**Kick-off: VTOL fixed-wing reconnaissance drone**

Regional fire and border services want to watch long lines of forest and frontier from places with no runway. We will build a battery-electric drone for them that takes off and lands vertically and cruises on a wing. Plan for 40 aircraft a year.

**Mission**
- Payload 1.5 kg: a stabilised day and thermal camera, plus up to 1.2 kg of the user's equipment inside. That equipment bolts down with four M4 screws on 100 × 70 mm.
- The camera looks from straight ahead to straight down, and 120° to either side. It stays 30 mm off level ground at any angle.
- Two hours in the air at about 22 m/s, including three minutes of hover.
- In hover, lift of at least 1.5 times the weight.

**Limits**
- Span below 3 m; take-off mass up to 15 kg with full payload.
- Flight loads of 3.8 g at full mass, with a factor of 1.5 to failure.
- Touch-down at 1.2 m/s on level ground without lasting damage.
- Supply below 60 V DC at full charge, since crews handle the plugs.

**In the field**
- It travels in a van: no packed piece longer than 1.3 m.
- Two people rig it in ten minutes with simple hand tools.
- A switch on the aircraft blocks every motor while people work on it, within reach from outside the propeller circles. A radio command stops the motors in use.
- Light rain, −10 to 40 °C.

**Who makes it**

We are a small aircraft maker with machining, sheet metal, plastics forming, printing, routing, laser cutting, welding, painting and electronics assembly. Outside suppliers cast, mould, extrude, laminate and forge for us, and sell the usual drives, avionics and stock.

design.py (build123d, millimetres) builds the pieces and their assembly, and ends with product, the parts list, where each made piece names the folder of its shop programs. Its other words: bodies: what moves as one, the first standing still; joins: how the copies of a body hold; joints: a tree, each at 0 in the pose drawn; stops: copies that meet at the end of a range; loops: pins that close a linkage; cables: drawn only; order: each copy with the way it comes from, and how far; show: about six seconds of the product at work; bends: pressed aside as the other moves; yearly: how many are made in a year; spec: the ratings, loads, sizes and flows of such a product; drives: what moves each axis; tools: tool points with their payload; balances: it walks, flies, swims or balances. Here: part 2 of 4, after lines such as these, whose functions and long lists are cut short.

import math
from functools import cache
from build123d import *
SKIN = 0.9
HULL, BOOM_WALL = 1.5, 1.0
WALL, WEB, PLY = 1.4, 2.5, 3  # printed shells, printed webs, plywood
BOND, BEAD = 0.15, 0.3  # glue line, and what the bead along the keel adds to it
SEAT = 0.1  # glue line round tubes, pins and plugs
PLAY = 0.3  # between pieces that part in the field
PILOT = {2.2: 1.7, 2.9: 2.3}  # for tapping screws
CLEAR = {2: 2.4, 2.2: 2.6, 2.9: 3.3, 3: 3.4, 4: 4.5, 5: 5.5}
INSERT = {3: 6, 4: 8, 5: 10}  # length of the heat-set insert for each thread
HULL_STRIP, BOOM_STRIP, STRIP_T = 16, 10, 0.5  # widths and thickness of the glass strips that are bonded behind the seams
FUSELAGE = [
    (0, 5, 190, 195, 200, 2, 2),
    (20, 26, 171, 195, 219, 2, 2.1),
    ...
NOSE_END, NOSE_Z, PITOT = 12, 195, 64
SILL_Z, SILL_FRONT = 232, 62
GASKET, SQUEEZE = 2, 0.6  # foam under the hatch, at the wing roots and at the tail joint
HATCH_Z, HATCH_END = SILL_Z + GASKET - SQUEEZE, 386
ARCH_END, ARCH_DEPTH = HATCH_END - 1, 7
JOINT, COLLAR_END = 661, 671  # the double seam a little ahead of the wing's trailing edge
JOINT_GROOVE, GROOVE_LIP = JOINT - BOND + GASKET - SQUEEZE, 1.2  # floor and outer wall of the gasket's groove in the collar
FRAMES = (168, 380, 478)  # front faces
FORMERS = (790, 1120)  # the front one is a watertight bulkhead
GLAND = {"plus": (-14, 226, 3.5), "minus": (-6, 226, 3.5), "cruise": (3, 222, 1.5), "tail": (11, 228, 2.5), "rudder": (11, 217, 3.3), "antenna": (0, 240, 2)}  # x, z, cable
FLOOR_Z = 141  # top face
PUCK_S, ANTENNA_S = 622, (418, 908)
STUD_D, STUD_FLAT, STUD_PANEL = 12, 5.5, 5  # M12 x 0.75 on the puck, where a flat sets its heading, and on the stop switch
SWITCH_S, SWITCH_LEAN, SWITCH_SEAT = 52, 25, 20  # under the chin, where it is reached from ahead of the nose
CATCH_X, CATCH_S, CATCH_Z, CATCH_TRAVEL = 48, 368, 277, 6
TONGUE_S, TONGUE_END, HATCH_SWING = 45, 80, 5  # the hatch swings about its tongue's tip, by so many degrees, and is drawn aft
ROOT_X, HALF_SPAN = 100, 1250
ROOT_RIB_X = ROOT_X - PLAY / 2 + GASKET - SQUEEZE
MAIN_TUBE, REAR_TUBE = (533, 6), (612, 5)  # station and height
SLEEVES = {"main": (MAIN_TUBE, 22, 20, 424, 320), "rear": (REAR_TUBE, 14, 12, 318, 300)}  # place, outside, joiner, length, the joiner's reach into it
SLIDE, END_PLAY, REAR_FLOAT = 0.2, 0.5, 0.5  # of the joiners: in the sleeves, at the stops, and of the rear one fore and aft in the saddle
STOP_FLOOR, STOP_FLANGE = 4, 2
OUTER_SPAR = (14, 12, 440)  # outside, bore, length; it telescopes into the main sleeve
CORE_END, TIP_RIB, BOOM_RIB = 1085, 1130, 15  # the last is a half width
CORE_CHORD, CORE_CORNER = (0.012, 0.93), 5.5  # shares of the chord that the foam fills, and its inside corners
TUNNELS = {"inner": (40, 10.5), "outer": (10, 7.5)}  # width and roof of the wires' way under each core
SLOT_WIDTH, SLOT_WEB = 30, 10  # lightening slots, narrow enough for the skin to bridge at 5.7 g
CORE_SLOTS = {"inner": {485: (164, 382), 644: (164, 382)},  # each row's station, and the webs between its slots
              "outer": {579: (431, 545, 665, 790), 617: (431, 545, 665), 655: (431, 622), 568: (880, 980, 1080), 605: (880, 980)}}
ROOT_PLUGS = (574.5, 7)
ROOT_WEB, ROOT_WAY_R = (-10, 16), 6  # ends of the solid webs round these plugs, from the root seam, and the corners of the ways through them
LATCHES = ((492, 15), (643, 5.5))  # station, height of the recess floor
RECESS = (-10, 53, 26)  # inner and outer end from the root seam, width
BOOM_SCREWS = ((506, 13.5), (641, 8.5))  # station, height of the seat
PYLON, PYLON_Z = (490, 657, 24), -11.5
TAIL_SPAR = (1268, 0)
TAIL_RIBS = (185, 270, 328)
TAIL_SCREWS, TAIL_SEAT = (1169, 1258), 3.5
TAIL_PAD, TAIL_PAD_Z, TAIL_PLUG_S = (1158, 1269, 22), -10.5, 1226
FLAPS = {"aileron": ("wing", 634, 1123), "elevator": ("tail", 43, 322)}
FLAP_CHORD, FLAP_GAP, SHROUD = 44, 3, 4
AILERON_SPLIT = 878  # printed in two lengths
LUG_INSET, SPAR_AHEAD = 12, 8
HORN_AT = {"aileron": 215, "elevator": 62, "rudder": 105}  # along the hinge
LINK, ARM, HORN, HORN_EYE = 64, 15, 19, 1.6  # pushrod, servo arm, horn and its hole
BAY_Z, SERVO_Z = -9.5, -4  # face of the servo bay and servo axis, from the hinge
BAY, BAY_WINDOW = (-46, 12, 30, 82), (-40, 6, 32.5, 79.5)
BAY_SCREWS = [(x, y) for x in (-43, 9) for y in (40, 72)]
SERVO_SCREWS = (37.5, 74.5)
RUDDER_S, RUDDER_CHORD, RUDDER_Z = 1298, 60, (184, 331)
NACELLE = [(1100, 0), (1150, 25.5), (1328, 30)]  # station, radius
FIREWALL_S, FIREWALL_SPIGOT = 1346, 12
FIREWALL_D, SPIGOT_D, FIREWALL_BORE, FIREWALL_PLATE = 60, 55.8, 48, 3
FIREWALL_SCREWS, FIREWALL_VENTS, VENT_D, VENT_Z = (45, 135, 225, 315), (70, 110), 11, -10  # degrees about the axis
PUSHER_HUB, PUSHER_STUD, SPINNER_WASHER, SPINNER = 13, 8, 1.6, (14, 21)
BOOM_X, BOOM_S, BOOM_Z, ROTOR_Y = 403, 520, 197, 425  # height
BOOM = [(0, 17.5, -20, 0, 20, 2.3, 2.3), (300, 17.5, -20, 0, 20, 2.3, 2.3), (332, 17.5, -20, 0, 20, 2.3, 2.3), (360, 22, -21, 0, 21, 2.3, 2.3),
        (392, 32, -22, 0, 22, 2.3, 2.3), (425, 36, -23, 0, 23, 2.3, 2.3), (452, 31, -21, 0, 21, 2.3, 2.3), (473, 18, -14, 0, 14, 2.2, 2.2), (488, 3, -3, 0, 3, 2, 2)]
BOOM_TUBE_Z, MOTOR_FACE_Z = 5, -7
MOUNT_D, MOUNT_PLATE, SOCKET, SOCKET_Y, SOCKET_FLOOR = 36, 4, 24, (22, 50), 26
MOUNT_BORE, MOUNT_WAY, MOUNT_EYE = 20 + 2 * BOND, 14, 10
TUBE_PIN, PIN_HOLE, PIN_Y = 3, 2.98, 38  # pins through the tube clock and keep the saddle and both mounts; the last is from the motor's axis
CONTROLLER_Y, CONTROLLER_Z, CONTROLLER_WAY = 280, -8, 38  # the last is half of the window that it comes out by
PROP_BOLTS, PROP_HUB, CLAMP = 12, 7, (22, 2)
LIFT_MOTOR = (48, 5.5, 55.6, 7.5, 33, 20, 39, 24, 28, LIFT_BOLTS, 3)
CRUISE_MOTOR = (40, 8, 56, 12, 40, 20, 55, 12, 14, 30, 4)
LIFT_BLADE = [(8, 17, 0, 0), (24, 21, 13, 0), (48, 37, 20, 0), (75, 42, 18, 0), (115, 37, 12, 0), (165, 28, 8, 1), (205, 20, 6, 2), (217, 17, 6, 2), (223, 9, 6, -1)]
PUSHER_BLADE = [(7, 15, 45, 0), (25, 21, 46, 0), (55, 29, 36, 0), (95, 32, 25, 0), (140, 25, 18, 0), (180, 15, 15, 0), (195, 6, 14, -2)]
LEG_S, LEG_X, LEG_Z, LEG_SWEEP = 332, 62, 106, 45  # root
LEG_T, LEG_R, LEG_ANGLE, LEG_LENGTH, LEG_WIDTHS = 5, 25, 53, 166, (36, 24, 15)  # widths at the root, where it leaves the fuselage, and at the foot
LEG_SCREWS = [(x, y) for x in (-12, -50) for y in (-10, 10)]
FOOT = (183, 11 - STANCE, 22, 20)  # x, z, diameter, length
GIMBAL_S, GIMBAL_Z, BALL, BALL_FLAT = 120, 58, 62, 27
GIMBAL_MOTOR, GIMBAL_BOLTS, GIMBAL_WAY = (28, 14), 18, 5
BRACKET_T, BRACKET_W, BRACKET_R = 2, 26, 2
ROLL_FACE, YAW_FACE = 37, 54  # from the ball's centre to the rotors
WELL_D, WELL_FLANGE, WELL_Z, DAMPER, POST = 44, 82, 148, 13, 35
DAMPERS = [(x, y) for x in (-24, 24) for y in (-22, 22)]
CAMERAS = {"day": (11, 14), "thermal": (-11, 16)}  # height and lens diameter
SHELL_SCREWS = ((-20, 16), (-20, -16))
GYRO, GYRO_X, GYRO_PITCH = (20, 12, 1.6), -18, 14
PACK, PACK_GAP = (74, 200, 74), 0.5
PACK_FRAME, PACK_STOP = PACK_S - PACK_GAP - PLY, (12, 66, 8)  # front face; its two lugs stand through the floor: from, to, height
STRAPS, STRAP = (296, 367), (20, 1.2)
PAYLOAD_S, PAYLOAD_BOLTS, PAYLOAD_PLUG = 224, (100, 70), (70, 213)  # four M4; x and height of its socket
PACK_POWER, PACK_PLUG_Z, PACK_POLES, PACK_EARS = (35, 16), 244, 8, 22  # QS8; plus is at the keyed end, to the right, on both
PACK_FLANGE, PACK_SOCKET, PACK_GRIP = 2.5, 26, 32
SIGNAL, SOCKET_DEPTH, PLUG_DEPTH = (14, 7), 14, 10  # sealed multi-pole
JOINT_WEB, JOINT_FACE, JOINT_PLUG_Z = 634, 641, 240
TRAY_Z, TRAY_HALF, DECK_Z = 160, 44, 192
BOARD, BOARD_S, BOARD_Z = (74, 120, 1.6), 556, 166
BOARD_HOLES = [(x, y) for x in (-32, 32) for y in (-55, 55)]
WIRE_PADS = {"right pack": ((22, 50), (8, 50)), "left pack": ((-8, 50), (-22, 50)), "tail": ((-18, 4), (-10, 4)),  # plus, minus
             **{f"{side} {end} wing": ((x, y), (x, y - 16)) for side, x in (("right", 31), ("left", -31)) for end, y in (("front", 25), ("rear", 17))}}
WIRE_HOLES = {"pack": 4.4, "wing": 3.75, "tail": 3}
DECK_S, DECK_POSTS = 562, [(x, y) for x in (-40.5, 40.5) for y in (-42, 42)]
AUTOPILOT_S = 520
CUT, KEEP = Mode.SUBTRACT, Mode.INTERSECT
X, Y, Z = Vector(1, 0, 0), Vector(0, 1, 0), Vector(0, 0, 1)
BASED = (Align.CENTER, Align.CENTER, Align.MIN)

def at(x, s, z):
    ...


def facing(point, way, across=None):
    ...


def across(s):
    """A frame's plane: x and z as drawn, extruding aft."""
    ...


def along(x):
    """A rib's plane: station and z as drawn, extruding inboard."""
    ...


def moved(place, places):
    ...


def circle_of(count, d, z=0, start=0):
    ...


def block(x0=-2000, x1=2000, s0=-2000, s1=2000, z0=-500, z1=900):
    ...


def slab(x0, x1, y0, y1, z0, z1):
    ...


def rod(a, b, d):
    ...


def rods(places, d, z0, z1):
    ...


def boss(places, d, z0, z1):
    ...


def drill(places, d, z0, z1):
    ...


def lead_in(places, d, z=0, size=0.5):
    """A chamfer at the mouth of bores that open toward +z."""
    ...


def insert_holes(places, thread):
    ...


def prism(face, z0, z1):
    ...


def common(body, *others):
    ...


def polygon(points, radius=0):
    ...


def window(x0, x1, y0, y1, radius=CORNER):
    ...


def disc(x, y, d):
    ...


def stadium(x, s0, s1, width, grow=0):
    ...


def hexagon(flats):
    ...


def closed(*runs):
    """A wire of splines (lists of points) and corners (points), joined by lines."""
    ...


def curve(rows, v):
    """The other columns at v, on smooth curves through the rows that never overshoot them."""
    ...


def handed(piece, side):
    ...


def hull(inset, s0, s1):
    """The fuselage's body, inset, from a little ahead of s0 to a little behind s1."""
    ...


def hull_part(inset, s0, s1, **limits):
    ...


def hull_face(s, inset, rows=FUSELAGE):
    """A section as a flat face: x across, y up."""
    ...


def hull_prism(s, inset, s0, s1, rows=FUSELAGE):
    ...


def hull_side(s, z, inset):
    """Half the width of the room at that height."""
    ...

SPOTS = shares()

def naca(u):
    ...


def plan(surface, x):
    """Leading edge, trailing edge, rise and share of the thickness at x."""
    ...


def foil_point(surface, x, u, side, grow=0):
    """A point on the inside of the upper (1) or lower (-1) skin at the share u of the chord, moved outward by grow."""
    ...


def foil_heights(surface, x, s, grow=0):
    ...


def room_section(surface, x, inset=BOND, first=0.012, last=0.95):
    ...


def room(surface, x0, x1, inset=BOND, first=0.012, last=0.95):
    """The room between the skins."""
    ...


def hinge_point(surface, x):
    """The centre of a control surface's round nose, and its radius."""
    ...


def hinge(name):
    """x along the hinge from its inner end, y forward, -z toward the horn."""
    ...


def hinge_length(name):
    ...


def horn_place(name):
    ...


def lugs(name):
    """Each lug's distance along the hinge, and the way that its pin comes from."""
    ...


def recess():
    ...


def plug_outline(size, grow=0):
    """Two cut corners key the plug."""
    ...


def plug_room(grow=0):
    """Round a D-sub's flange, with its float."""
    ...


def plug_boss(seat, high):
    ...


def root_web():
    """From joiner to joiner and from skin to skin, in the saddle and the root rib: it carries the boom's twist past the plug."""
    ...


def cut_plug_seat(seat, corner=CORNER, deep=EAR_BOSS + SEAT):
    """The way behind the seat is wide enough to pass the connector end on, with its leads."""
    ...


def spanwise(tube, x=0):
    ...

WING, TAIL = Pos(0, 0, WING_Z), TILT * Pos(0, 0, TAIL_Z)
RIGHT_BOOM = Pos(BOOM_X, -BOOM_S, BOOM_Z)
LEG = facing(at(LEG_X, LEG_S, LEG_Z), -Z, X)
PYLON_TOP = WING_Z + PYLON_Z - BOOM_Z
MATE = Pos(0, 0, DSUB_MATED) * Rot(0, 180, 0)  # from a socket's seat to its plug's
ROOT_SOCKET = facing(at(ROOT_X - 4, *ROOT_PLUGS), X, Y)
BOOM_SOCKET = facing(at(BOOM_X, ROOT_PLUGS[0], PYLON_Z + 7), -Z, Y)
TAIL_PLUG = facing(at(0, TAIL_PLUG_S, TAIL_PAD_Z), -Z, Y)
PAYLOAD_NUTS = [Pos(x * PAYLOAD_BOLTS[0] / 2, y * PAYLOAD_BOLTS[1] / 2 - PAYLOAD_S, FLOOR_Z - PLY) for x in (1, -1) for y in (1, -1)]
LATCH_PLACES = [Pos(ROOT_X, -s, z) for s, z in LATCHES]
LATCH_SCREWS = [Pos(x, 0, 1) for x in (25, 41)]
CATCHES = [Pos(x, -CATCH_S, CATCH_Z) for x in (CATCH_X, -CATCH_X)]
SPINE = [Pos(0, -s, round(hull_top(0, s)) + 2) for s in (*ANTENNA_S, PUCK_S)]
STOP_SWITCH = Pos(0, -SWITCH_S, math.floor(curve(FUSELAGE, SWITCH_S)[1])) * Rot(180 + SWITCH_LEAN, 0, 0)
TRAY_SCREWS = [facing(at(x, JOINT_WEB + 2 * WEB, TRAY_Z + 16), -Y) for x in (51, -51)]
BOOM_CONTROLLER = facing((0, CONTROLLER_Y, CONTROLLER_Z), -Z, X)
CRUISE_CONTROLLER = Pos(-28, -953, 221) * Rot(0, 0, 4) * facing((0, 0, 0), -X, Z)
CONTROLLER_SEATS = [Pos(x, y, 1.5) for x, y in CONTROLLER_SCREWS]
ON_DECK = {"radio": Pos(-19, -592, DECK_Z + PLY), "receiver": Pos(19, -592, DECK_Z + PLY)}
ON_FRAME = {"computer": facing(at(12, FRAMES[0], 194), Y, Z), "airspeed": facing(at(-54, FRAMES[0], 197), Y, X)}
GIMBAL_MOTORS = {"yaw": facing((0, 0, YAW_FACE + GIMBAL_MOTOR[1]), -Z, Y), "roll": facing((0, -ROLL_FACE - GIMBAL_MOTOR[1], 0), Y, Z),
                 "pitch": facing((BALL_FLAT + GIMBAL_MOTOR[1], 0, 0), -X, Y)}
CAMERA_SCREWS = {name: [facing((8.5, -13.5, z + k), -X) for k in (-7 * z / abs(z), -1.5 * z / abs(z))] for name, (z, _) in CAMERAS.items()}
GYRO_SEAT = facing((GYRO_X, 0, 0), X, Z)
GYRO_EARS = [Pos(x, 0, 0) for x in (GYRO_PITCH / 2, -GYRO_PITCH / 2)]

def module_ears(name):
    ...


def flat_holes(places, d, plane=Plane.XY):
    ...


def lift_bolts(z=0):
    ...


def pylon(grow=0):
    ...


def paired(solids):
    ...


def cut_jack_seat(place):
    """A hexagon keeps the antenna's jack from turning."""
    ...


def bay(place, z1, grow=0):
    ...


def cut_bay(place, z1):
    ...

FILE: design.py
def make_switch_seat():
    with BuildPart() as seat:
        boss([STOP_SWITCH], SWITCH_SEAT + 10, -STUD_PANEL - 3, 0)
        add(hull(HULL + BOND, NOSE_END, GIMBAL_S), mode=KEEP)
        add(common(rod(at(0, SWITCH_S, 100), at(0, SWITCH_S, NOSE_Z), SWITCH_SEAT), STOP_SWITCH * slab(-20, 20, -20, 20, 1 - STUD_PANEL, 0)))
        drill([STOP_SWITCH], STUD_D + PLAY, -STUD_PANEL - 1, 1)
        drill([STOP_SWITCH], SWITCH_SEAT + 4, -STUD_PANEL - 4, -STUD_PANEL)  # for its nut
    return seat.part


def make_hatch_arch():  # each catch lies in a well that is bonded round its slot in the hatch
    with BuildPart() as arch:
        add(hull_part(HULL + BOND, ARCH_END - 8, ARCH_END, z0=SILL_Z + GASKET + PLAY))
        add(hull_prism(HATCH_END, HULL + BOND + ARCH_DEPTH, ARCH_END - 9, HATCH_END), mode=CUT)
        for place in CATCHES:
            add(common(place * slab(-7, 7, CATCH_S - ARCH_END + 1, 13, -4, 30), hull(HULL + BOND, CATCH_S - 14, HATCH_END)))
            add([place * slab(-5 - SEAT, 5 + SEAT, -20, 11 + SEAT, -5, 4 + SEAT), place * prism(stadium(0, -CATCH_TRAVEL - 2.5, 2.5, 5), 0, 30)], mode=CUT)
    return arch.part


def make_tongue_block():  # its tip bears under the sill, and its shoulder on the sill's edge, against the two gaskets
    under, slope = SILL_Z - PLY, math.tan(math.radians(HATCH_SWING + 1))
    root, shoulder = under - slope * (SILL_FRONT - TONGUE_S), SILL_FRONT - SEAT
    with BuildPart() as tongue:
        with BuildSketch(along(0)):
            add(polygon([(TONGUE_S - 1, under - 4), (shoulder, under - 8), (TONGUE_END, under - 8), (TONGUE_END, root + 30), (shoulder + 30 * slope, root + 30),
                         (shoulder, root), (TONGUE_S, under), (TONGUE_S - 1, under - 1)]))
        extrude(amount=9, both=True)
        add(hull(HULL + BOND, TONGUE_S, TONGUE_END), mode=KEEP)
    return tongue.part


def make_tail_cradle():  # holds the cruise controller and the rear antenna
    s0, s1 = ANTENNA_S[1] - 12, 995
    with BuildPart() as cradle:
        for a, b, wall in ((s0, s0 + 18, WEB), (s1 - 3, s1 + 3, 4)):
            add(hull_part(HULL + BOND, a, b))
            add(hull_part(HULL + BOND + wall, a - 1, b + 1), mode=CUT)
        with BuildPart():
            add([CRUISE_CONTROLLER * slab(-14, 14, -44, 44, -2, 0), *(CRUISE_CONTROLLER * slab(-14, 14, y, y + WEB, -2, 30) for y in (-44, 44 - WEB))])
            add(hull(HULL + BOND + 0.5, s0, s1), mode=KEEP)
        add(seam_band(s0 - 1, s1 + 4, PLAY) - hull(HULL + BOND + STRIP_T + SEAT, s0, s1), mode=CUT)  # over the seam strips
        add(CRUISE_CONTROLLER * prism(window(-9, 9, -28, 28, 4), -3, 1), mode=CUT)  # way for the leads
        boss(moved(CRUISE_CONTROLLER, CONTROLLER_SEATS), 6, -8, -2)
        drill(moved(CRUISE_CONTROLLER, CONTROLLER_SEATS), PILOT[2.2], -9, 0)
        boss(SPINE[1:2], 20, -6, 0)
        cut_jack_seat(SPINE[1])
    return cradle.part


def make_avionics_tray():
    rear = JOINT_WEB + 2 * WEB
    board, posts = [Pos(x, y - BOARD_S, BOARD_Z) for x, y in BOARD_HOLES], [Pos(x, y - DECK_S, DECK_Z) for x, y in DECK_POSTS]
    with BuildPart() as tray:
        add(block(-TRAY_HALF, TRAY_HALF, FRAMES[2] + PLY + PLAY, rear, TRAY_Z - 2, TRAY_Z + 5))
        add(block(2 - TRAY_HALF, TRAY_HALF - 2, FRAMES[2], rear + 1, TRAY_Z, TRAY_Z + 6), mode=CUT)
        add(block(-20, 20, FRAMES[2], FRAMES[2] + 10, TRAY_Z - 2, TRAY_Z))  # tongue in the third frame
        with BuildSketch(Plane.XY.offset(TRAY_Z - 3)):
            with Locations((0, -BOARD_S)), GridLocations(1, 44, 1, 3):
                RectangleRounded(50, 36, 6)
        extrude(amount=4, mode=CUT)
        add(paired([block(TRAY_HALF - 2, TRAY_HALF, rear - 14, rear, TRAY_Z, TRAY_Z + 21), block(TRAY_HALF - 2, 55.5, rear - WEB, rear, TRAY_Z + 11, TRAY_Z + 21)]))
        boss(board, 7, TRAY_Z - BOARD_Z - 1, 0)
        boss(posts, 6, TRAY_Z - DECK_Z - 1, 0)
        drill([*board, *posts], PILOT[2.9], -8, 1)
        drill(TRAY_SCREWS, CLEAR[2.9], -WEB - 0.1, 1)
    return tray.part


def make_foot():
    x, z, d, length = FOOT
    with BuildPart() as foot:
        Cylinder(d / 2, length, rotation=(90, 0, 0))
        fillet(foot.edges().filter_by(GeomType.CIRCLE), 2)
        slot = leg_flap_place() * slab(LEG_LENGTH - 40, LEG_LENGTH + SEAT, -LEG_WIDTHS[-1] / 2 - BOND - LEG_SWEEP, LEG_WIDTHS[-1] / 2 + BOND - LEG_SWEEP, -BOND, LEG_T + BOND)
        add(Pos(-x, LEG_S - LEG_SWEEP, -z) * LEG * slot, mode=CUT)
    return foot.part


# ================================================================ Printed wing, tail and boom pieces
@cache
def make_root_rib(side="right"):
    if side == "left":
        return handed(make_root_rib(), side)
    face = ROOT_X + PLAY / 2
    tubes = ((spanwise(MAIN_TUBE), 22), (spanwise(REAR_TUBE), 14))
    with BuildPart() as rib:
        add(block(face, face + 10))
        add(room("wing", ROOT_RIB_X + WEB, ROOT_X + 12, BOND + WALL, 0.03, 0.85), mode=CUT)
        for place in LATCH_PLACES:
            add(place * slab(PLAY / 2, RECESS[1] + 2, -15, 15, -WALL, 30))
            boss(moved(place, LATCH_SCREWS), 6, -7.5, -1)
        for place, d in tubes:
            boss([place], d + 3, face, face + 16)
        add(root_web())
        add(room("wing", ROOT_X - 1, ROOT_X + 60), mode=KEEP)
        add(block(x1=ROOT_RIB_X), mode=CUT)  # room for the gasket
        for place, d in tubes:
            drill([place], d + SEAT, ROOT_X, face + 17)
            lead_in([place], d + SEAT, face + 16)
        add([place * prism(recess(), 0, 40) for place in LATCH_PLACES], mode=CUT)
        drill([place * screw for place in LATCH_PLACES for screw in LATCH_SCREWS], PILOT[2.2], -8, 0)
        cut_plug_seat(ROOT_SOCKET * MATE, ROOT_WAY_R, 13)  # the pilots run right through the web
    return rib.part


@cache
def make_boom_rib(side="right"):
    if side == "left":
        return handed(make_boom_rib(), side)
    x0, x1 = BOOM_X - BOOM_RIB, BOOM_X + BOOM_RIB
    seats = [Pos(BOOM_X, -s, z) for s, z in BOOM_SCREWS]
    tubes = ((spanwise(MAIN_TUBE), 22), (spanwise(REAR_TUBE), 14))
    with BuildPart() as rib:
        add([block(x0, x0 + WEB), block(x1 - WEB, x1)])
        add(block(x0, x1, PYLON[0] - 3, PYLON[1] + 3))
        add(common(room("wing", x0 - 2, x1 + 2, BOND + WALL, 0.03, 0.88), block(x0 + WEB, x1 - WEB)), mode=CUT)
        boss(seats, 18, -30, 30)
        add(room("wing", x0 - 1, x1 + 1), mode=KEEP)
        add(prism(stadium(BOOM_X, *PYLON), PYLON_Z, -2))  # the pad under the wing
        add(prism(stadium(BOOM_X, BOOM_SCREWS[0][0] + 11, BOOM_SCREWS[1][0] - 11, PYLON[2], -2), PYLON_Z + 3, 0), mode=CUT)
        add(plug_boss(BOOM_SOCKET, 6))
        add([common(post, outer_foil("wing", x0, x1)) for post in rods(seats, 15, -3, 30)])
        for place, d in tubes:
            drill([place], d + SEAT, x0 - 1, x1 + 1)
            lead_in([place * Rot(180, 0, 0)], d + SEAT, -x0)
        add(along(BOOM_X) * prism(Pos(*ROOT_PLUGS) * window(-20, 20, -6, 6, 5), -30, 30), mode=CUT)  # way for the wires
        cut_plug_seat(BOOM_SOCKET)
        drill(seats, 12, 0, 30)
        drill(seats, CLEAR[5], -40, 1)
    return rib.part


@cache
def outer_foil(surface, x0, x1):
    return room(surface, x0, x1, -SKIN)


def make_tailplane_rib():
    seats = [Pos(0, -s, TAIL_SEAT) for s in TAIL_SCREWS]
    half = FLAPS["elevator"][1] - FLAP_GAP - 1
    with BuildPart() as rib:
        add(paired([block(half - WEB, half), block(11, 11 + WALL)]))
        add([block(-half, half, s - 1, s + 1) for s in (TAIL_SCREWS[0], TAIL_SCREWS[1] + 22)])
        boss(seats, 16, -20, 20)
        add(block(-12, 12, TAIL_PAD[0] - 3, TAIL_PAD[1] + 3, z1=-4))
        add(room("tail", -half - 1, half + 1), mode=KEEP)
        add(prism(stadium(0, *TAIL_PAD), TAIL_PAD_Z, -5))
        add([common(post, outer_foil("tail", -20, 20)) for post in rods(seats, 12, 0, 20)])
        add(TAIL_PLUG * prism(plug_outline(SIGNAL, 2), -8, 0))
        add(TAIL_PLUG * prism(plug_outline(SIGNAL, SEAT), -PLUG_DEPTH - 1, 1), mode=CUT)
        drill([spanwise(TAIL_SPAR)], 6 + SEAT, -half - 1, half + 1)
        drill([spanwise((TAIL_PLUG_S, 2.5))], 7, -half - 1, half + 1)
        drill(seats, 9.5, 0, 20)
        drill(seats, CLEAR[4], -20, 1)
    return rib.part


@cache
def make_servo_frame(name, side="right"):
    if side == "left":
        return handed(make_servo_frame(name), side)
    place, (x0, x1, y0, y1) = horn_place(name), BAY
    x = place.position.X
    with BuildPart() as frame:
        add(place * slab(x0 - 3, x1 + 3, y0 + 1, y1 - 1, -20, -2.5))
        add([place * slab(a, a + WEB, y0 + 1, y1 - 1, -5, 20) for a in (x0 - 3, x1 + 3 - WEB)])
        add(room(FLAPS[name][0], round(x - 55), round(x + 35)), mode=KEEP)
        add(bay(place, -2))
        cut_bay(place, 2)
        add(place * rod((x0 - 5, 56, 1.5), (x0 + 8, 56, 1.5), 6), mode=CUT)  # way for the servo's lead
    return frame.part


def make_servo_cover(side="right"):
    x0, x1, y0, y1 = BAY
    with BuildPart() as cover:
        with BuildSketch(Plane.XY.offset(BAY_Z)):
            add(window(x0, x1, y0, y1, 3.8))
            with Locations((0, LINK)):
                SlotOverall(22, 5, rotation=90, mode=CUT)
            with Locations(*BAY_SCREWS):
                Circle(CLEAR[2.2] / 2, mode=CUT)
        extrude(amount=-WALL)
        add([slab(-20, -13, y - 3.2, y + 3.2, BAY_Z, SERVO_Z + 4) for y in SERVO_SCREWS])
        drill([facing((-13, y, SERVO_Z), X) for y in SERVO_SCREWS], PILOT[2.2], -8, 1)
    return handed(cover.part, side)


def flap_section(centre, radius, trail, up, inset=0, start=None):
    """A round nose and two flanks that run to the trailing edge; with start, only the hollow behind that distance."""
    aft = -Y
    flanks = []
    for side in (1, -1):
        tip = trail + up * side * (SKIN + BOND / 2)
        lean = math.atan2(radius - side * (tip - centre).dot(up), (tip - centre).dot(aft))
        normal = up * side * math.cos(lean) + aft * math.sin(lean)
        root = centre + normal * (radius - inset)
        end = root + (tip - normal * inset - root) * (0.8 if inset else 1)
        flanks.append((root + (end - root).normalized() * (start or 0), end))
    (a, b), (c, d) = flanks
    nose = Edge.make_line(c, a) if start else Edge.make_three_point_arc(c, centre - aft * (radius - inset), a)
    return Wire([nose, Edge.make_line(a, b), Edge.make_line(b, d), Edge.make_line(d, c)])


def flap_body(name, a0, a1, inset=0, start=None):
    """A control surface between two distances along its hinge."""
    sections = []
    for a in (a0 + (a1 - a0) * k / 4 for k in range(5)):
        centre = (hinge(name) * Pos(a, 0, 0)).position
        if name == "rudder":
            sections.append(flap_section(centre, 6, centre - Y * RUDDER_CHORD, X, inset, start))
        else:
            surface, x0, x1 = FLAPS[name]
            r0, r1 = hinge_point(surface, x0)[1], hinge_point(surface, x1)[1]
            sections.append(flap_section(centre, r0 + (r1 - r0) * a / hinge_length(name), at(centre.X, -centre.Y + FLAP_CHORD, 0), Z, inset, start))
    return Solid.make_loft(sections)


@cache
def make_flap(name, part="whole", side="right"):
    if side == "left":
        return handed(make_flap(name, part), side)
    joint = AILERON_SPLIT - FLAPS["aileron"][1]
    a0, a1 = {"whole": (0, hinge_length(name)), "inner": (0, joint), "outer": (joint + SEAT, hinge_length(name))}[part]
    place, mine = hinge(name), [(a, way) for a, way in lugs(name) if a0 < a < a1]
    with BuildPart() as flap:
        add(flap_body(name, a0, a1))
        with BuildPart(mode=CUT):
            add(flap_body(name, a0 + (6 if part == "outer" else 26), a1 - 26, SKIN))
            add(flap_body(name, a0 + (6 if part == "outer" else -1), a1 + 1, SKIN + 0.1, 8))
            add(place * slab(HORN_AT[name] - 3, HORN_AT[name] + 3, -14, 10, -10, 10), mode=CUT)
        if part == "outer":
            add(flap_body(name, a0 - 10, a0 + 1, SKIN + 0.1 + BOND, 8 + BOND))  # spigot into the inner length
        else:
            add(horn_place(name) * slab(-1 - SEAT, 1 + SEAT, -12 - SEAT, -2 + SEAT, -10, 1.5 + SEAT), mode=CUT)
        for a, way in mine:
            add(place * slab(a - 1.5 - PLAY, a + 1.5 + PLAY, -4, 10, -10, 10), mode=CUT)
            add(place * rod((a - way * 9, 0, 0), (a + way * (LUG_INSET + 1), 0, 0), 2 + SEAT), mode=CUT)
    return flap.part


def make_hinge_lug():
    with BuildPart() as lug:
        with BuildSketch(Plane.YZ):
            Circle(3.2)
            with Locations((SPAR_AHEAD / 2, 0)):
                Rectangle(SPAR_AHEAD, 6)
            with Locations((SPAR_AHEAD + PLY / 2, 0)):
                Rectangle(PLY, 3.6)
            Circle(1.1, mode=CUT)
        extrude(amount=1.5, both=True)
    return lug.part


def boom_former(y, hoop=0):
    """It sits on the boom's tube and is notched for the seam strips; the wires pass under the tube, where a hoop may close it."""
    inset = BOOM_WALL + BOND
    with BuildPart() as former:
        add(hull_prism(-y, inset, -y - 2, -y + 2, BOOM))
        add(paired([block(BOOM[0][1] - inset - STRIP_T - 0.5, z0=-BOOM_STRIP / 2 - PLAY, z1=BOOM_STRIP / 2 + PLAY)]), mode=CUT)
        way = block(-12.5, 12.5, z1=CONTROLLER_Z + 1.5)
        add(common(way, hull_prism(-y, inset + hoop, -y - 3, -y + 3, BOOM)) if hoop else way, mode=CUT)
    return former.part


TUBE_AXIS, TUBE_BOSS = facing((0, 0, BOOM_TUBE_Z), Y, X), 23.6


def tube_seats(spans):
    """Bores the bosses on the tube, each with a lead-in at both ends."""
    for y0, y1 in spans:
        drill([TUBE_AXIS], MOUNT_BORE, y0 - 1, y1 + 1)
        lead_in([TUBE_AXIS * Pos(0, 0, y1), TUBE_AXIS * Pos(0, 0, y0) * Rot(180, 0, 0)], MOUNT_BORE)


def make_boom_saddle():
    seats = [Pos(0, BOOM_S - s, PYLON_TOP) for s, _ in BOOM_SCREWS]
    plug = RIGHT_BOOM.inverse() * WING * BOOM_SOCKET * MATE
    y0, y1 = BOOM_S - PYLON[1], BOOM_S - PYLON[0]
    spans = ((y0, y0 + 32), (-6, y1))
    with BuildPart() as saddle:
        add(prism(pylon(), BOOM_TUBE_Z + 3, PYLON_TOP))
        add(prism(pylon(-WALL), 0, PYLON_TOP - WEB), mode=CUT)
        boss(seats, 13, BOOM_TUBE_Z - PYLON_TOP, 0)
        boss([Location()], 8, BOOM_TUBE_Z, BOOM_TUBE_Z + 14)
        add(plug_boss(plug, 0))
        for span in spans:
            boss([TUBE_AXIS], TUBE_BOSS, *span)
        add(paired([slab(7, 13, spans[0][1] + 2, spans[1][0] - 2, 0, 14.5)]), mode=CUT)  # the wires pass the tube here
        add([boom_former(y, hoop=WEB) for y in (y0 + 5, y1 - 5)])
        tube_seats(spans)
        drill([Location()], TUBE_PIN + SEAT, -20, BOOM_TUBE_Z + SOCKET / 2)
        cut_plug_seat(plug)
        insert_holes(seats, 5)
    return saddle.part


def make_controller_cradle():
    screws = moved(BOOM_CONTROLLER, CONTROLLER_SEATS)
    y0, y1 = CONTROLLER_Y - 41, CONTROLLER_Y + 41
    spans = ((y0 - 2, y0 + 11), (y1 - 11, y1 + 2))
    with BuildPart() as cradle:
        add([boom_former(y) for y in (y0, y1)])
        add([slab(-12, 12, y0, y1, CONTROLLER_Z, CONTROLLER_Z + 2), *paired([slab(10.5, 12, y0, y1, CONTROLLER_Z, CONTROLLER_Z + 8)])])
        for span in spans:
            boss([TUBE_AXIS], TUBE_BOSS, *span)
        boss(screws, 6, -8.5, -2)
        tube_seats(spans)
        drill(screws, PILOT[2.2], -7, 0)
    return cradle.part


def gimbal_bolts(z=0):
    return circle_of(3, GIMBAL_BOLTS, z)


def make_camera_shell(side):
    way = 1 if side == "right" else -1
    closers = [facing((-6, y, z), -X) for y, z in SHELL_SCREWS]
    rotor = GIMBAL_MOTORS["pitch"] * Pos(0, 0, GIMBAL_MOTOR[1])
    with BuildPart() as inside:
        Sphere(BALL / 2 - WALL, rotation=(0, 90, 0))
        add(slab(2 - BALL_FLAT, BALL_FLAT - 2, -40, 22.5, -40, 40), mode=KEEP)
        drill(closers, 7, -30, 30)
        add(slab(10.5, 40, -17, -11, -13, 13), mode=CUT)  # the cameras' wall
    with BuildPart() as shell:
        Sphere(BALL / 2, rotation=(0, 90, 0))
        add(slab(*sorted((0, way * BALL_FLAT)), -40, 24, -40, 40), mode=KEEP)
        add(inside.part, mode=CUT)
        for z, lens in CAMERAS.values():
            add(rod((0, 15, z * 0.8), (0, 30, z * 0.8), lens + 2 * PLAY), mode=CUT)
        if side == "right":
            drill(closers, PILOT[2.2], -14, 0)
            drill(moved(rotor, gimbal_bolts()), CLEAR[2], -1, 3)
            drill([rotor], GIMBAL_WAY, -1, 3)
            drill([p for screws in CAMERA_SCREWS.values() for p in screws], PILOT[2.2], -9, 0)
        else:
            drill(closers, CLEAR[2.2], -7, 1)
            drill(closers, 4.8, -3, 30)
            boss(moved(GYRO_SEAT, GYRO_EARS), 5, 1 - BALL_FLAT - GYRO_X, 0)
            drill(moved(GYRO_SEAT, GYRO_EARS), PILOT[2.2], -6, 0)
    return shell.part


# ================================================================ Routed foam cores: they back the skins, and locate the tubes
CORES = {"inner": (ROOT_X + RECESS[1] + 4, BOOM_X - BOOM_RIB - BOND), "outer": (BOOM_X + BOOM_RIB + BOND, CORE_END)}
SPAR_X = ROOT_X + PLAY / 2 + SLEEVES["main"][4] + END_PLAY + STOP_FLOOR
TUNNEL_LINE = {"inner": [at(x, ROOT_PLUGS[0], 0) for x in CORES["inner"]],
               "outer": [at(CORES["outer"][0], ROOT_PLUGS[0] + 2, 0), Vector(*tuple((horn_place("aileron") * Pos(BAY[0] - 5, LINK - 8, 0)).position)[:2])]}


def core_sections(part, beyond=0):
    return [room_section("wing", x + way * beyond, BOND, 0.008, 0.95) for x, way in zip(CORES[part], (-1, 1))]


def core_plan(part):
    edges = [[(x, foil_point("wing", x, u, 1).Y) for x in CORES[part]] for u in CORE_CHORD]
    with BuildSketch() as outline:
        add(polygon([*edges[0], *edges[1][::-1]]))
        if part == "outer":
            ahead = [(hinge("aileron") * Pos(a, SPAR_AHEAD + PLY + BOND, 0)).position for a in (-FLAP_GAP, hinge_length("aileron") + 30)]
            add(polygon([*((p.X, p.Y) for p in ahead), *((p.X, p.Y - 90) for p in ahead[::-1])], CORE_CORNER), mode=CUT)
    return outline.face()


def core_windows(part):
    """The lightening slots, and the room round the aileron's servo."""
    slots = [window(a + SLOT_WEB / 2, b - SLOT_WEB / 2, -s - SLOT_WIDTH / 2, -s + SLOT_WIDTH / 2, SLOT_WEB) for s, webs in CORE_SLOTS[part].items() for a, b in zip(webs, webs[1:])]
    x0, x1, y0, y1 = BAY
    corners = [(horn_place("aileron") * Pos(x, y, 0)).position for x, y in ((x0 - 5, y0 - 2), (x1 + 5, y0 - 2), (x1 + 5, y1 + 2), (x0 - 5, y1 + 2))]
    return slots + [polygon([(p.X, p.Y) for p in corners], CORE_CORNER)] * (part == "outer")


def core_grooves(part):
    """Each tube's place, the groove's width, and where it ends."""
    ends = [(tube, d, ROOT_X + PLAY + length + STOP_FLANGE) for tube, d, _, length, _ in SLEEVES.values()]
    spar = [(MAIN_TUBE, OUTER_SPAR[0], SPAR_X + OUTER_SPAR[2] + 1)] if part == "outer" else []
    return [(tube, d + 2 * SEAT, min(end, CORES[part][1] + 1)) for tube, d, end in ends + spar]


def groove(tube, d, end):
    """Open above, with a round floor and a round end."""
    with BuildSketch(Plane.YZ) as section:
        Circle(d / 2)
        Rectangle(d, 30, align=(Align.CENTER, Align.MIN))
    with BuildPart() as room:
        extrude(section.sketch, amount=end, dir=-X)
        revolve(split(section.sketch, Plane.XZ, mode=Mode.PRIVATE), Axis.Z, 180)
    return Pos(at(end, *tube)) * room.part


@cache
def make_core(part, side="right"):
    if side == "left":
        return handed(make_core(part), side)
    (start, end), (width, roof) = TUNNEL_LINE[part], TUNNELS[part]
    with BuildPart() as core:
        add(Solid.make_loft(core_sections(part), ruled=True))
        add(prism(core_plan(part), -20, 30), mode=KEEP)
        add([prism(face, -20, 30) for face in core_windows(part)], mode=CUT)
        for row in core_grooves(part):
            add(groove(*row), mode=CUT)
        add(facing(start, Z, end - start) * slab(-2, (end - start).length + 2, -width / 2, width / 2, -20, roof), mode=CUT)
    return core.part


# ================================================================ Laser-cut pieces
def make_plate(outline, holes, thickness, centred=False):
    with BuildPart() as plate:
        with BuildSketch(Plane.XY.offset(-thickness / 2 * centred)):
            add(outline)
            for hole in holes:
                add(hole, mode=CUT)
        extrude(amount=thickness)
    return plate.part


def rib_outline(surface, x, last):
    outline = Face(along(x).to_local_coords(room_section(surface, x, last=last)))
    return outline if outline.normal_at().Z > 0 else -outline


def make_rib(surface, x):
    name = "aileron" if surface == "wing" else "elevator"
    outline = rib_outline(surface, x + PLY / 2, 0.93)
    rear = plan(surface, x)[1]
    holes = [disc(*TAIL_SPAR, 6 + BOND)] if surface == "tail" and x <= TAIL_RIBS[1] else []
    if FLAPS[name][1] < x < FLAPS[name][2]:
        end = min(-(hinge(name) * Pos((x + k - FLAPS[name][1]) / Plane(hinge(name)).x_dir.X, 0, 0)).position.Y for k in (-PLY / 2, PLY / 2))
        holes.append(window(end - (SPAR_AHEAD + PLY) / Plane(hinge(name)).x_dir.X - 0.05, rear + 5, -30, 30, 0))
    return make_plate(outline, holes, PLY, True)


def spar_place(name):
    return hinge(name) * facing((0, SPAR_AHEAD + PLY / 2, 0), -Y, X)

def make_rear_spar(name):
    surface, x0, x1 = FLAPS[name]
    ribs = (x0 - FLAP_GAP + CORE_CORNER + 1, TIP_RIB - PLY / 2) if name == "aileron" else (x0 - FLAP_GAP - 1, TAIL_RIBS[-1] - PLY / 2)
    plane = Plane(spar_place(name))
    skew = abs(plane.z_dir.X) * PLY / 2 + 0.05
    ends = [(x - plane.origin.X) / plane.x_dir.X for x in (ribs[0] + skew, ribs[1] - skew)]
    edges = [[], []]
    for a in (ends[0] + (ends[1] - ends[0]) * k / 4 for k in range(5)):
        p = plane.from_local_coords((a, 0, PLY / 2))
        for edge, z in zip(edges, foil_heights(surface, p.X, -p.Y, -BOND)):
            edge.append(Vector(a, z - p.Z))
    outline = Face(closed(edges[0], edges[1][::-1]))
    return make_plate(outline, [window(a - 1.5 - SEAT, a + 1.5 + SEAT, -1.8 - SEAT, 1.8 + SEAT, 0) for a, _ in lugs(name)], PLY, True)


def frame_outline(s):
    """A frame fits the narrower of its two faces."""
    narrow = min(s, s + PLY, key=lambda v: curve(FUSELAGE, v)[0])
    return hull_face(narrow, HULL + BOND + SEAT / 2)


PACK_HALF = PACK[0] + PACK_GAP / 2


def keel_notch(s):
    """A flat that passes over the keel's strip."""
    belly = max(curve(FUSELAGE, v)[1] for v in (s, s + PLY))
    return window(-150, 150, belly - 5, belly + HULL + STRIP_T + 1, 0)


def make_frame(k):
    plane = across(FRAMES[k])
    holes = [window(-150, 150, (SILL_Z - PLY, SILL_Z - PLY, SILL_Z - 8)[k], 400, 0), keel_notch(FRAMES[k])]
    if k == 0:
        holes += [*flat_holes([place * ear for name, place in ON_FRAME.items() for ear in module_ears(name)], CLEAR[3], plane),
                  window(-50, 50, FLOOR_Z + 4, FLOOR_Z + 22, 8), disc(72, 190, 22), window(-30, 30, FLOOR_Z - PLY - SEAT, FLOOR_Z + SEAT, 0),
                  Pos(*PAYLOAD_PLUG) * plug_outline(SIGNAL, SEAT)]
    elif k == 1:
        holes += [window(-PACK_HALF - 2, PACK_HALF + 2, FLOOR_Z - PLY, 400, 0), *(window(x - 7, x + 7, 160, 190, 6) for x in (88, -88))]
    else:
        holes += [window(-20 - PLAY, 20 + PLAY, TRAY_Z - 2, TRAY_Z + PLAY, 0), window(-30, 30, FLOOR_Z - PLY - SEAT, FLOOR_Z + SEAT, 0),
                  window(-48, 48, 172, 208, 10), *(window(*sorted((x, x * 1.45)), 160, 212, 8) for x in (60, -60))]
    return make_plate(frame_outline(FRAMES[k]), holes, PLY)


def make_pack_frame():  # carries the floor, and its lugs stop the packs from sliding forward
    x0, x1, high = PACK_STOP
    above = [window(a, b, FLOOR_Z - PLY, 400, 0) for a, b in ((-150, -x1), (-x0, x0), (x1, 150))]
    return make_plate(frame_outline(PACK_FRAME), [*above, window(-150, 150, FLOOR_Z + high, 400, 0), keel_notch(PACK_FRAME)], PLY)


def make_former(s):
    return make_plate(frame_outline(s), [window(-18, 16, 213, 245, 3) if s == FORMERS[0] else hull_face(s, 9)], PLY)


def plan_outline(stations, z, inset):
    right = [Vector(hull_side(s, z, inset), -s) for s in stations]
    return Face(closed(right[::-1], [Vector(-p.X, p.Y) for p in right]))


def make_floor():
    s0, s1 = FRAMES[0] + PLY, FRAMES[2]
    outline = plan_outline([s0 + (s1 - s0) * k / 12 for k in range(13)], FLOOR_Z - PLY, HULL + BOND)
    with BuildPart() as floor:
        with BuildSketch():
            add(outline)
            add([window(-29.9, 29.9, -s0 - 1, -FRAMES[0], 0), window(-29.9, 29.9, -s1 - PLY, -s1 + 1, 0)])
            add(flat_holes(PAYLOAD_NUTS, 6 + 2 * SEAT), mode=CUT)
            for way in (1, -1):
                add(window(*sorted((way * (PACK_HALF + 2 - SEAT), way * 120)), -FRAMES[1] - PLY - SEAT, -FRAMES[1] + SEAT, 0), mode=CUT)
                add([window(*sorted((way * (PACK_HALF - 0.5), way * (PACK_HALF + 2.5))), -s - 11, -s + 11, 1) for s in STRAPS], mode=CUT)
                add(window(*sorted((way * (PACK_STOP[0] - SEAT), way * (PACK_STOP[1] + SEAT))), -PACK_FRAME - PLY - SEAT, -PACK_FRAME + SEAT, 0), mode=CUT)
                add([window(*sorted((way * 10, way * x)), -b, -a, 8) for x, a, b in ((38, 190, 258), (56, 398, 465))], mode=CUT)
        extrude(amount=PLY)
    return floor.part


SILL_STATIONS = [42, 47, 55, 66, 82, 102, 126, 155, 190, 230, 280, 330, FRAMES[1] + PLY]


def sill_opening():
    right = [Vector(hull_side(s, SILL_Z, HULL) - 8 - 200 / (s - 40), -s) for s in (SILL_FRONT, 70, *SILL_STATIONS[4:-1], HATCH_END + 2)]
    return Face(closed(right[::-1], [Vector(-p.X, p.Y) for p in right]))


def make_sill():
    return make_plate(plan_outline(SILL_STATIONS, SILL_Z, HULL + BOND), [sill_opening()], PLY)


def make_gasket():
    return make_plate(plan_outline([41, *SILL_STATIONS[1:-1], HATCH_END], SILL_Z + GASKET / 2, 0.4), [sill_opening()], GASKET)


def make_arch_gasket():  # squeezed by a third
    holes = [hull_face(HATCH_END, HULL + BOND + ARCH_DEPTH), window(-150, 150, 0, SILL_Z + GASKET, 0)]
    return make_plate(hull_face(HATCH_END, HULL + BOND + PLAY), holes, 1.5 * (HATCH_END - ARCH_END))


def make_root_gasket():
    holes = [disc(*MAIN_TUBE, 22), disc(*REAR_TUBE, 14), *(window(s - RECESS[2] / 2, s + RECESS[2] / 2, z, 40, 0) for s, z in LATCHES),
             Pos(*ROOT_PLUGS) * plug_room()]
    return make_plate(rib_outline("wing", ROOT_RIB_X, 0.85), holes, GASKET, True)


def make_joint_gasket():
    return make_plate(hull_face(JOINT, GROOVE_LIP + SEAT), [hull_face(JOINT, 4 + PLAY - SEAT)], GASKET)


def make_gland():  # each cable is drawn through its own hole before its plug is crimped on
    return make_plate(window(-23, 21, 208, 250, 5), [disc(*hole) for hole in GLAND.values()], GASKET)


def make_deck():
    ears = [place * ear for name, place in ON_DECK.items() for ear in module_ears(name)]
    holes = [*flat_holes(ears, CLEAR[3]), *(disc(x, y - DECK_S, CLEAR[2.9]) for x, y in DECK_POSTS), window(-30, 30, -557, -547, 4)]
    return make_plate(window(-TRAY_HALF - 0.5, TRAY_HALF + 0.5, -628, -AUTOPILOT_S + 26, 5), holes, PLY)


def make_damping_pad():
    return make_plate(window(-22, 22, -22, 22, 3), [window(-12, 12, -12, 12, 3)], 3)


def make_horn():
    with BuildPart() as horn:
        with BuildSketch(Plane.XY.offset(-1)):
            Polygon((-12, 1.5), (-12, -7), (-2.5, -HORN - 1.6), (3, -HORN + 0.5), (-2, -7), (-2, 1.5), align=None)
            with Locations((0, -HORN)):
                Circle(3.1)
                Circle(HORN_EYE / 2, mode=CUT)
        extrude(amount=2)
    return horn.part


def make_clamp_plate():
    return make_plate(disc(0, 0, CLAMP[0]), flat_holes(circle_of(2, PROP_BOLTS), CLEAR[3]), CLAMP[1])


def make_damper_plate():
    outline = window(-30, 30, -28, 28, 6)
    bolts = moved(GIMBAL_MOTORS["yaw"], gimbal_bolts())
    return make_plate(outline, [*(disc(x, y, CLEAR[3]) for x, y in DAMPERS), *flat_holes(bolts, CLEAR[2]), disc(0, 0, POST_BORE),
                                *(disc(x, 0, 32) for x in (34, -34)), *(disc(0, y, 28) for y in (31, -31))], BRACKET_T)


def make_dust_ring():  # hugs the post and shuts the gimbal's well
    return make_plate(disc(0, 0, WELL_D - 4 - 2 * SEAT), [disc(0, 0, POST_D - 0.7)], 3)


# ---- Bent on the brake: a base (x < 0), one bend about y, and a flap drawn from the bend's end
def flap_place(thickness, radius, angle):
    return Pos(0, 0, thickness + radius) * Rot(0, -angle, 0) * Pos(0, 0, -thickness - radius)


def leg_flap_place():
    return flap_place(LEG_T, LEG_R, LEG_ANGLE)


def make_bent(base, flap, width, thickness, radius, angle):
    with BuildPart() as piece:
        add(prism(base, 0, thickness))
        with BuildSketch(Plane.YZ):
            Rectangle(width, thickness, align=(Align.CENTER, Align.MIN))
        revolve(axis=Axis((0, 0, thickness + radius), -Y), revolution_arc=angle)
        add(flap_place(thickness, radius, angle) * prism(flap, 0, thickness))
    return piece.part


def leg_blank(side):
    way, (root, waist, tip) = 1 if side == "right" else -1, (w / 2 for w in LEG_WIDTHS)
    with BuildSketch() as base:
        add(window(4 - LEG_X, 0, -root, root, 0))
        fillet(base.vertices().group_by(Axis.X)[0], 6)
        with Locations(*LEG_SCREWS):
            Circle(CLEAR[5] / 2, mode=CUT)
    with BuildSketch() as flap:
        rows = ((0, 0, root), (6, 0, root), (40, 10, waist), (LEG_LENGTH - 18, LEG_SWEEP, tip), (LEG_LENGTH, LEG_SWEEP, tip))
        add(polygon([(u, way * (-lead - half)) for u, lead, half in rows] + [(u, way * (half - lead)) for u, lead, half in rows[::-1]]))
        fillet(flap.vertices().filter_by_position(Axis.X, 1, LEG_LENGTH - 1), 15)
    return base.face(), flap.face(), LEG_WIDTHS[0], LEG_T, LEG_R, LEG_ANGLE


def make_leg(side):
    return make_bent(*leg_blank(side))


BRACKETS = {"yaw": (ROLL_FACE + GIMBAL_MOTOR[1], YAW_FACE - BRACKET_T), "roll": (BALL_FLAT + GIMBAL_MOTOR[1], ROLL_FACE - BRACKET_T)}  # inside of the corner to each axis


def bracket_blank(name):
    faces = []
    for reach, way, turn in zip(BRACKETS[name], (-1, 1), {"yaw": (180, 180), "roll": (-90, 0)}[name]):
        with BuildSketch() as leg:
            length = reach - BRACKET_R
            add(window(*sorted((0, way * length)), -BRACKET_W / 2, BRACKET_W / 2, 0))
            with Locations((way * length, 0)):
                Circle(BRACKET_W / 2)
                Circle(GIMBAL_WAY / 2 + 1, mode=CUT)
                with PolarLocations(GIMBAL_BOLTS / 2, 3, turn):
                    Circle(CLEAR[2] / 2, mode=CUT)
            with Locations((way * (length - 22), 0)):
                Circle(4, mode=CUT)  # way for the lead
        faces.append(leg.face())
    return *faces, BRACKET_W, BRACKET_T, BRACKET_R, 90


def make_bracket(name):
    return make_bent(*bracket_blank(name))


# ================================================================ Milled and turned pieces
def mount_outline():
    with BuildSketch() as outline:
        Circle(MOUNT_D / 2)
        add(window(-SOCKET / 2, SOCKET / 2, -SOCKET_Y[1], 0, 0))
        fillet(outline.vertices().filter_by_position(Axis.Y, -MOUNT_D / 2, -1), 8)
    return outline.face()


def make_motor_mount():
    mouth = [facing((0, -SOCKET_Y[1], SOCKET / 2), -Y)]
    with BuildPart() as mount:
        add(prism(mount_outline(), 0, SOCKET))
        add(slab(-30, 30, -SOCKET_Y[0], 30, MOUNT_PLATE, 30), mode=CUT)
        drill(lift_bolts(), CLEAR[3], 0, MOUNT_PLATE)
        drill([Location()], MOUNT_EYE, 0, MOUNT_PLATE)
        drill(mouth, MOUNT_BORE, SOCKET_FLOOR - SOCKET_Y[1], 0)
        drill(mouth, MOUNT_WAY, SOCKET_Y[0] - SOCKET_Y[1], 0)
        lead_in(mouth, MOUNT_BORE)
        drill([Pos(0, -PIN_Y, 0)], PIN_HOLE, 0, SOCKET)
    return mount.part


def turned(points):
    """Revolves a half section (radius, z) in the current part."""
    revolve(Plane.XZ * polygon(points), Axis.Z)


FIREWALL_RING = FIREWALL_S - NACELLE[-1][0]
FIREWALL_EYE, LEAD_HOLE = 12, (17, 7)  # for the shaft's end; radius and diameter of the holes for the motor's leads and its air


def firewall_radials(turns, z):
    return [Rot(0, 0, turn) * facing((FIREWALL_D / 2, 0, z), X) for turn in turns]


def make_firewall():
    ring, length, edge = FIREWALL_RING, FIREWALL_RING + FIREWALL_SPIGOT, 0.5
    with BuildPart() as firewall:
        turned([(FIREWALL_EYE / 2, 0), (FIREWALL_D / 2 - 2, 0), (FIREWALL_D / 2, -2), (FIREWALL_D / 2, -ring), (SPIGOT_D / 2, -ring), (SPIGOT_D / 2, edge - length),
                (SPIGOT_D / 2 - edge, -length), (FIREWALL_BORE / 2, -length), (FIREWALL_BORE / 2, -FIREWALL_PLATE), (FIREWALL_EYE / 2, -FIREWALL_PLATE)])
        drill(circle_of(4, CRUISE_MOTOR[9], 0, 45), CLEAR[4], -FIREWALL_PLATE, 0)
        drill(circle_of(4, 2 * LEAD_HOLE[0]), LEAD_HOLE[1], -FIREWALL_PLATE, 0)
        drill(firewall_radials(FIREWALL_SCREWS, -ring - FIREWALL_SPIGOT / 2), 3, -8, 0)
        drill(firewall_radials(FIREWALL_VENTS, VENT_Z), VENT_D, -9, 1)
    return firewall.part


SPINNER_THREAD, SPINNER_DRILL, TOMMY = 11, 12.5, (3, 16.3)  # depths, well past the 6.4 of stud that enter; diameter and height of the hole for the tommy bar
TOMMY_SPOT = (4, 2.6)  # diameter of the spot face at each mouth, and its distance from the axis
SPINNER_LINE = [(SPINNER[0] / 2, 0), (SPINNER[0] / 2, 5), (5.4, 13), (0.8, SPINNER[1])]


def make_spinner():
    with BuildPart() as spinner:
        with BuildSketch(Plane.XZ):
            with BuildLine():
                Polyline(SPINNER_LINE[3], (0, SPINNER[1]), (0, SPINNER_DRILL + 1.5), (2.5, SPINNER_DRILL), (2.5, SPINNER_THREAD), (3, SPINNER_THREAD), (3, 0), *SPINNER_LINE[:2])
                ThreePointArc(*SPINNER_LINE[1:])
            make_face()
        revolve(axis=Axis.Z)
        drill([facing((0, 0, TOMMY[1]), way) for way in (X, -X)], *TOMMY_SPOT, SPINNER[0] / 2)
        drill([facing((0, 0, TOMMY[1]), X)], TOMMY[0], -10, 10)
    return spinner.part


POST_D, POST_BORE = 25, 10


def make_yaw_post():
    with BuildPart() as post:
        Cylinder(POST_D / 2, POST, align=BASED)
        chamfer(post.edges().filter_by(GeomType.CIRCLE), 0.5)
        drill([Location()], POST_BORE, 0, POST)
        drill(gimbal_bolts(), CLEAR[3], 0, POST)
    return post.part


def make_power_board():
    holes = [*(disc(x, y, 3.2) for x, y in BOARD_HOLES), *(disc(x, y, WIRE_HOLES[name.split()[-1]]) for name, pads in WIRE_PADS.items() for x, y in pads)]
    return make_plate(window(-BOARD[0] / 2, BOARD[0] / 2, -BOARD[1] / 2, BOARD[1] / 2, 3), holes, BOARD[2])


# ================================================================ Bought pieces
HEADS = {"ISO4762": {2: (3.8, 2), 3: (5.5, 3), 4: (7, 4)}, "ISO7380": {3: (5.7, 1.65), 4: (7.6, 2.2), 5: (9.5, 2.75)}, "TAPPING": {2.2: (4.2, 1.8), 2.9: (5.5, 2.4)}}


@cache
def make_screw(kind, d, length):
    head, high = HEADS[kind][d]
    top = {"ISO4762": [(head / 2, high * 0.9), (head * 0.45, high)], "ISO7380": [(head / 2, high * 0.15), (head * 0.45, high * 0.45), (head * 0.22, high)],
           "TAPPING": [(head / 2, high * 0.55), (head * 0.33, high)]}[kind]
    tip = [(0, -length), (d * 0.1, -length), (d / 2, d * 0.8 - length)] if kind == "TAPPING" else [(0, -length), (d * 0.38, -length), (d / 2, d * 0.12 - length)]
    with BuildPart() as screw:
        turned([*tip, (d / 2, 0), (head / 2, 0), *top, (0, high)])
        with BuildSketch(Plane.XY.offset(high)):
            if kind == "TAPPING":
                Rectangle(d, d / 4)
                Rectangle(d / 4, d)
            else:
                RegularPolygon(d * (0.41 if kind == "ISO4762" else 0.31), 6, major_radius=False)
        extrude(amount=-high * 0.55, mode=CUT)
    return screw.part


@cache
def make_tube(d, bore, z0, z1):
    with BuildPart() as tube:
        boss([Location()], d, z0, z1)
        if bore:
            drill([Location()], bore, z0, z1)
    return tube.part


def make_insert(thread):
    return make_tube(thread + 1, thread, -INSERT[thread], 0)


def make_nut(flats, d, high):
    with BuildPart() as nut:
        add(prism(hexagon(flats), 0, high))
        drill([Location()], d, 0, high)
    return nut.part


def make_payload_nut():
    with BuildPart() as nut:
        turned([(2, -1), (6, -1), (6, 0), (3, 0), (3, PLY), (2, PLY)])
    return nut.part


def make_lock_nut():
    with BuildPart() as nut:
        with BuildSketch():
            RegularPolygon(2.75, 6, major_radius=False)
        extrude(amount=2.4)
        turned([(1.5, 2.4), (2.6, 2.4), (2.2, 4), (1.5, 4)])
        drill([Location()], 3, 0, 4)
    return nut.part


def bearing_heights(motor):
    return 2.5, motor[4] - 10


@cache
def make_stator(motor):
    base, base_high, bell, start, end, _, _, slots, _, bolts, thread = motor
    core = bell / 2 - 3.8
    with BuildPart() as stator:
        turned([(6.5, 0), (base / 2 - 2, 0), (base / 2, 2), (base / 2, base_high), (9, base_high), (9, start + 3), (13, start + 3), (13, end - 8), (9, end - 8), (9, end - 5),
                (6.5, end - 5), (6.5, end - 10), (5.5, end - 10), (5.5, 7.5), (6.5, 7.5)])
        with BuildSketch(Plane.XY.offset(start + 3)):
            with PolarLocations((core + 12) / 2, slots):
                Rectangle(core - 12.5, 40 / slots)
            with PolarLocations(core - 0.8, slots):
                Rectangle(1.2, 115 / slots)
        extrude(amount=end - start - 11)
        drill(circle_of(4, bolts, 0, 45), thread, 0, base_high)
        drill(circle_of(4, 2 * LEAD_HOLE[0]), 6, 0, base_high)
    return stator.part


@cache
def make_winding(motor):
    _, _, bell, start, end, _, _, slots, *_ = motor
    inner, outer = 13.1, bell / 2 - 5.5
    with BuildPart() as winding:
        revolve(Plane.XZ * window(inner, outer, start + 0.8, end - 5.8, 2), Axis.Z)
        with BuildSketch(Plane.XY.offset(start + 2.9)):
            with PolarLocations(18, slots):
                Rectangle(14, 40 / slots + 0.2)
        extrude(amount=end - start - 10.8, mode=CUT)
        with BuildSketch():
            with PolarLocations(21, slots, 180 / slots):
                Rectangle(10, 0.8)
        extrude(amount=end, mode=CUT)
    return winding.part


@cache
def make_bell(motor):
    _, _, bell, start, end, hub, top, _, poles, *_ = motor
    r, lift = bell / 2, motor == LIFT_MOTOR
    nose = [(hub / 2, end), (hub / 2, top), (3, top), (3, top + 5), (0, top + 5)] if lift else [(hub / 2 + 3, end), (hub / 2 - 1, top), (3, top), (3, top + PUSHER_HUB + PUSHER_STUD), (0, top + PUSHER_HUB + PUSHER_STUD)]
    with BuildPart() as rotor:
        turned([(0, 1), (4, 1), (4, 2.5), (3, 2.5), (3, end - 5), (4, end - 5), (4, end - 3.5), (r - 1.6, end - 3.5), (r - 1.6, start), (r, start), (r, end - 3), (r - 3, end), *nose])
        with BuildSketch(Plane.XY.offset(start + 2.5)):
            with PolarLocations(r - 2.4, poles):
                Rectangle(2, 115 / poles)
        extrude(amount=end - start - 10)
        drill(circle_of(6, bell - 18), 9, end - 4, end)
        if lift:
            drill(circle_of(2, PROP_BOLTS), 3, top - 7, top)
    return rotor.part


@cache
def make_propeller(blade, hub, turn):
    """Blades along y, hub from z = 0 up; turn is 1 where the blade at +y has its leading edge toward +x, and that edge is the lower."""
    sections = []
    rows = LIFT_BLADE if blade == "lift" else PUSHER_BLADE
    for r in sorted({*(row[0] for row in rows), *((a[0] + b[0]) / 2 for a, b in zip(rows, rows[1:]))}):
        chord, angle, lead = curve(rows, r)
        half = chord * (0.04 + 0.16 * math.exp(-r / 22))
        place = Pos(turn * lead, r, hub / 2) * Rot(0, turn * angle, 0)
        runs = [[(place * Pos(turn * chord * (0.5 - u), 0, side * (half * naca(u) + 0.25 * u) - chord * 0.1 * u * (1 - u))).position for u in SPOTS[::2]] for side in (1, -1)]
        sections.append(closed([*runs[0][:0:-1], *runs[1]]))
    with BuildPart() as propeller:
        with PolarLocations(0, 2):
            add(Solid.make_loft(sections))
        add(rod((0, 0, -9), (0, 0, hub + 9), 23), mode=CUT)
        Cylinder(12, hub, align=BASED)
        drill([Location()], 6 + SEAT, 0, hub)
        if blade == "lift":
            drill(circle_of(2, PROP_BOLTS), 3.2, 0, hub)
    return propeller.part


def make_controller():
    with BuildPart() as controller:
        add(prism(window(-12, 12, -37, 37, 3), 0, 1.5))
        add(prism(window(-12, 12, -30, 30, 2), 1.5, 9))
        with Locations((0, 0, 9)), GridLocations(3.7, 1, 7, 1):
            Box(1.2, 56, 4, align=BASED)
        drill(CONTROLLER_SEATS, CLEAR[2.2], -2, 1)
    return controller.part


def make_servo_case():
    with BuildPart() as case:
        add(slab(-38, -5, LINK - 23, LINK + 7, -5, 5))
        fillet(case.edges().filter_by(Axis.X), 1)
        add(slab(-13, -11.5, LINK - 29.5, LINK + 13.5, -4.5, 4.5))
        drill([facing((0, LINK, 0), X)], 5.1, -12, 0)
        drill([facing((0, y, 0), X) for y in SERVO_SCREWS], CLEAR[2.2], -14, -11)
    return case.part


def make_servo_arm():
    with BuildPart() as arm:
        with BuildSketch(Plane.YZ):
            Polygon((-3.5, 0), (-2.5, -ARM), (2.5, -ARM), (3.5, 0), align=None)
            Circle(3.8)
            with Locations((0, -ARM)):
                Circle(2.6)
                Circle(0.8, mode=CUT)
        extrude(amount=1, both=True)
        add([rod((-11.9, 0, 0), (0, 0, 0), 5), rod((-4.9, 0, 0), (0, 0, 0), 7), rod((0, 0, 0), (2.2, 0, 0), 4.5)])
    return arm.part


CLEVIS, ROD_END, ROD_THREAD = 17, 11.5, 12  # from the pin to the clevis's end and to the rod's; each thread's length
ROD = LINK - 2 * ROD_END


def make_clevis():
    with BuildPart() as clevis:
        add(rod((0, -2.6, 0), (0, CLEVIS, 0), 5.6))
        add(slab(-1.2, 1.2, -3, 8.5, -5, 5), mode=CUT)
        add([rod((-5, 0, 0), (5, 0, 0), 1.48), rod((0, 8.5, 0), (0, CLEVIS, 0), 3)], mode=CUT)
    return clevis.part


def make_pushrod():
    with BuildPart() as pushrod:
        boss([Location()], 3, 0, ROD)
        add(prism(hexagon(4), ROD / 2 - 3, ROD / 2 + 3))
    return pushrod.part


def make_signal_socket():
    with BuildPart() as socket:
        add(prism(plug_outline(SIGNAL), 0, SOCKET_DEPTH))
        add(prism(plug_outline(SIGNAL, -1.2), -1, 7.2), mode=CUT)
    return socket.part


def make_signal_plug():
    with BuildPart() as plug:
        add(prism(plug_outline(SIGNAL), -PLUG_DEPTH, 0))
        add(prism(plug_outline(SIGNAL, -1.2), 0, 7))
        chamfer(plug.edges().group_by(Axis.Z)[-1], 0.5)
    return plug.part


def make_pack_socket():
    with BuildPart() as socket:
        add(prism(plug_outline(PACK_POWER), 0, PACK_SOCKET))
        add(prism(window(-PACK_EARS - 4, PACK_EARS + 4, -PACK_POWER[1] / 2, PACK_POWER[1] / 2, 3), -PACK_FLANGE, 0))
        add(prism(plug_outline(PACK_POWER, -1.5), -PACK_FLANGE, 14), mode=CUT)
        drill([Pos(x, 0, 0) for x in (PACK_EARS, -PACK_EARS)], CLEAR[2.9], -PACK_FLANGE, 0)
    return socket.part
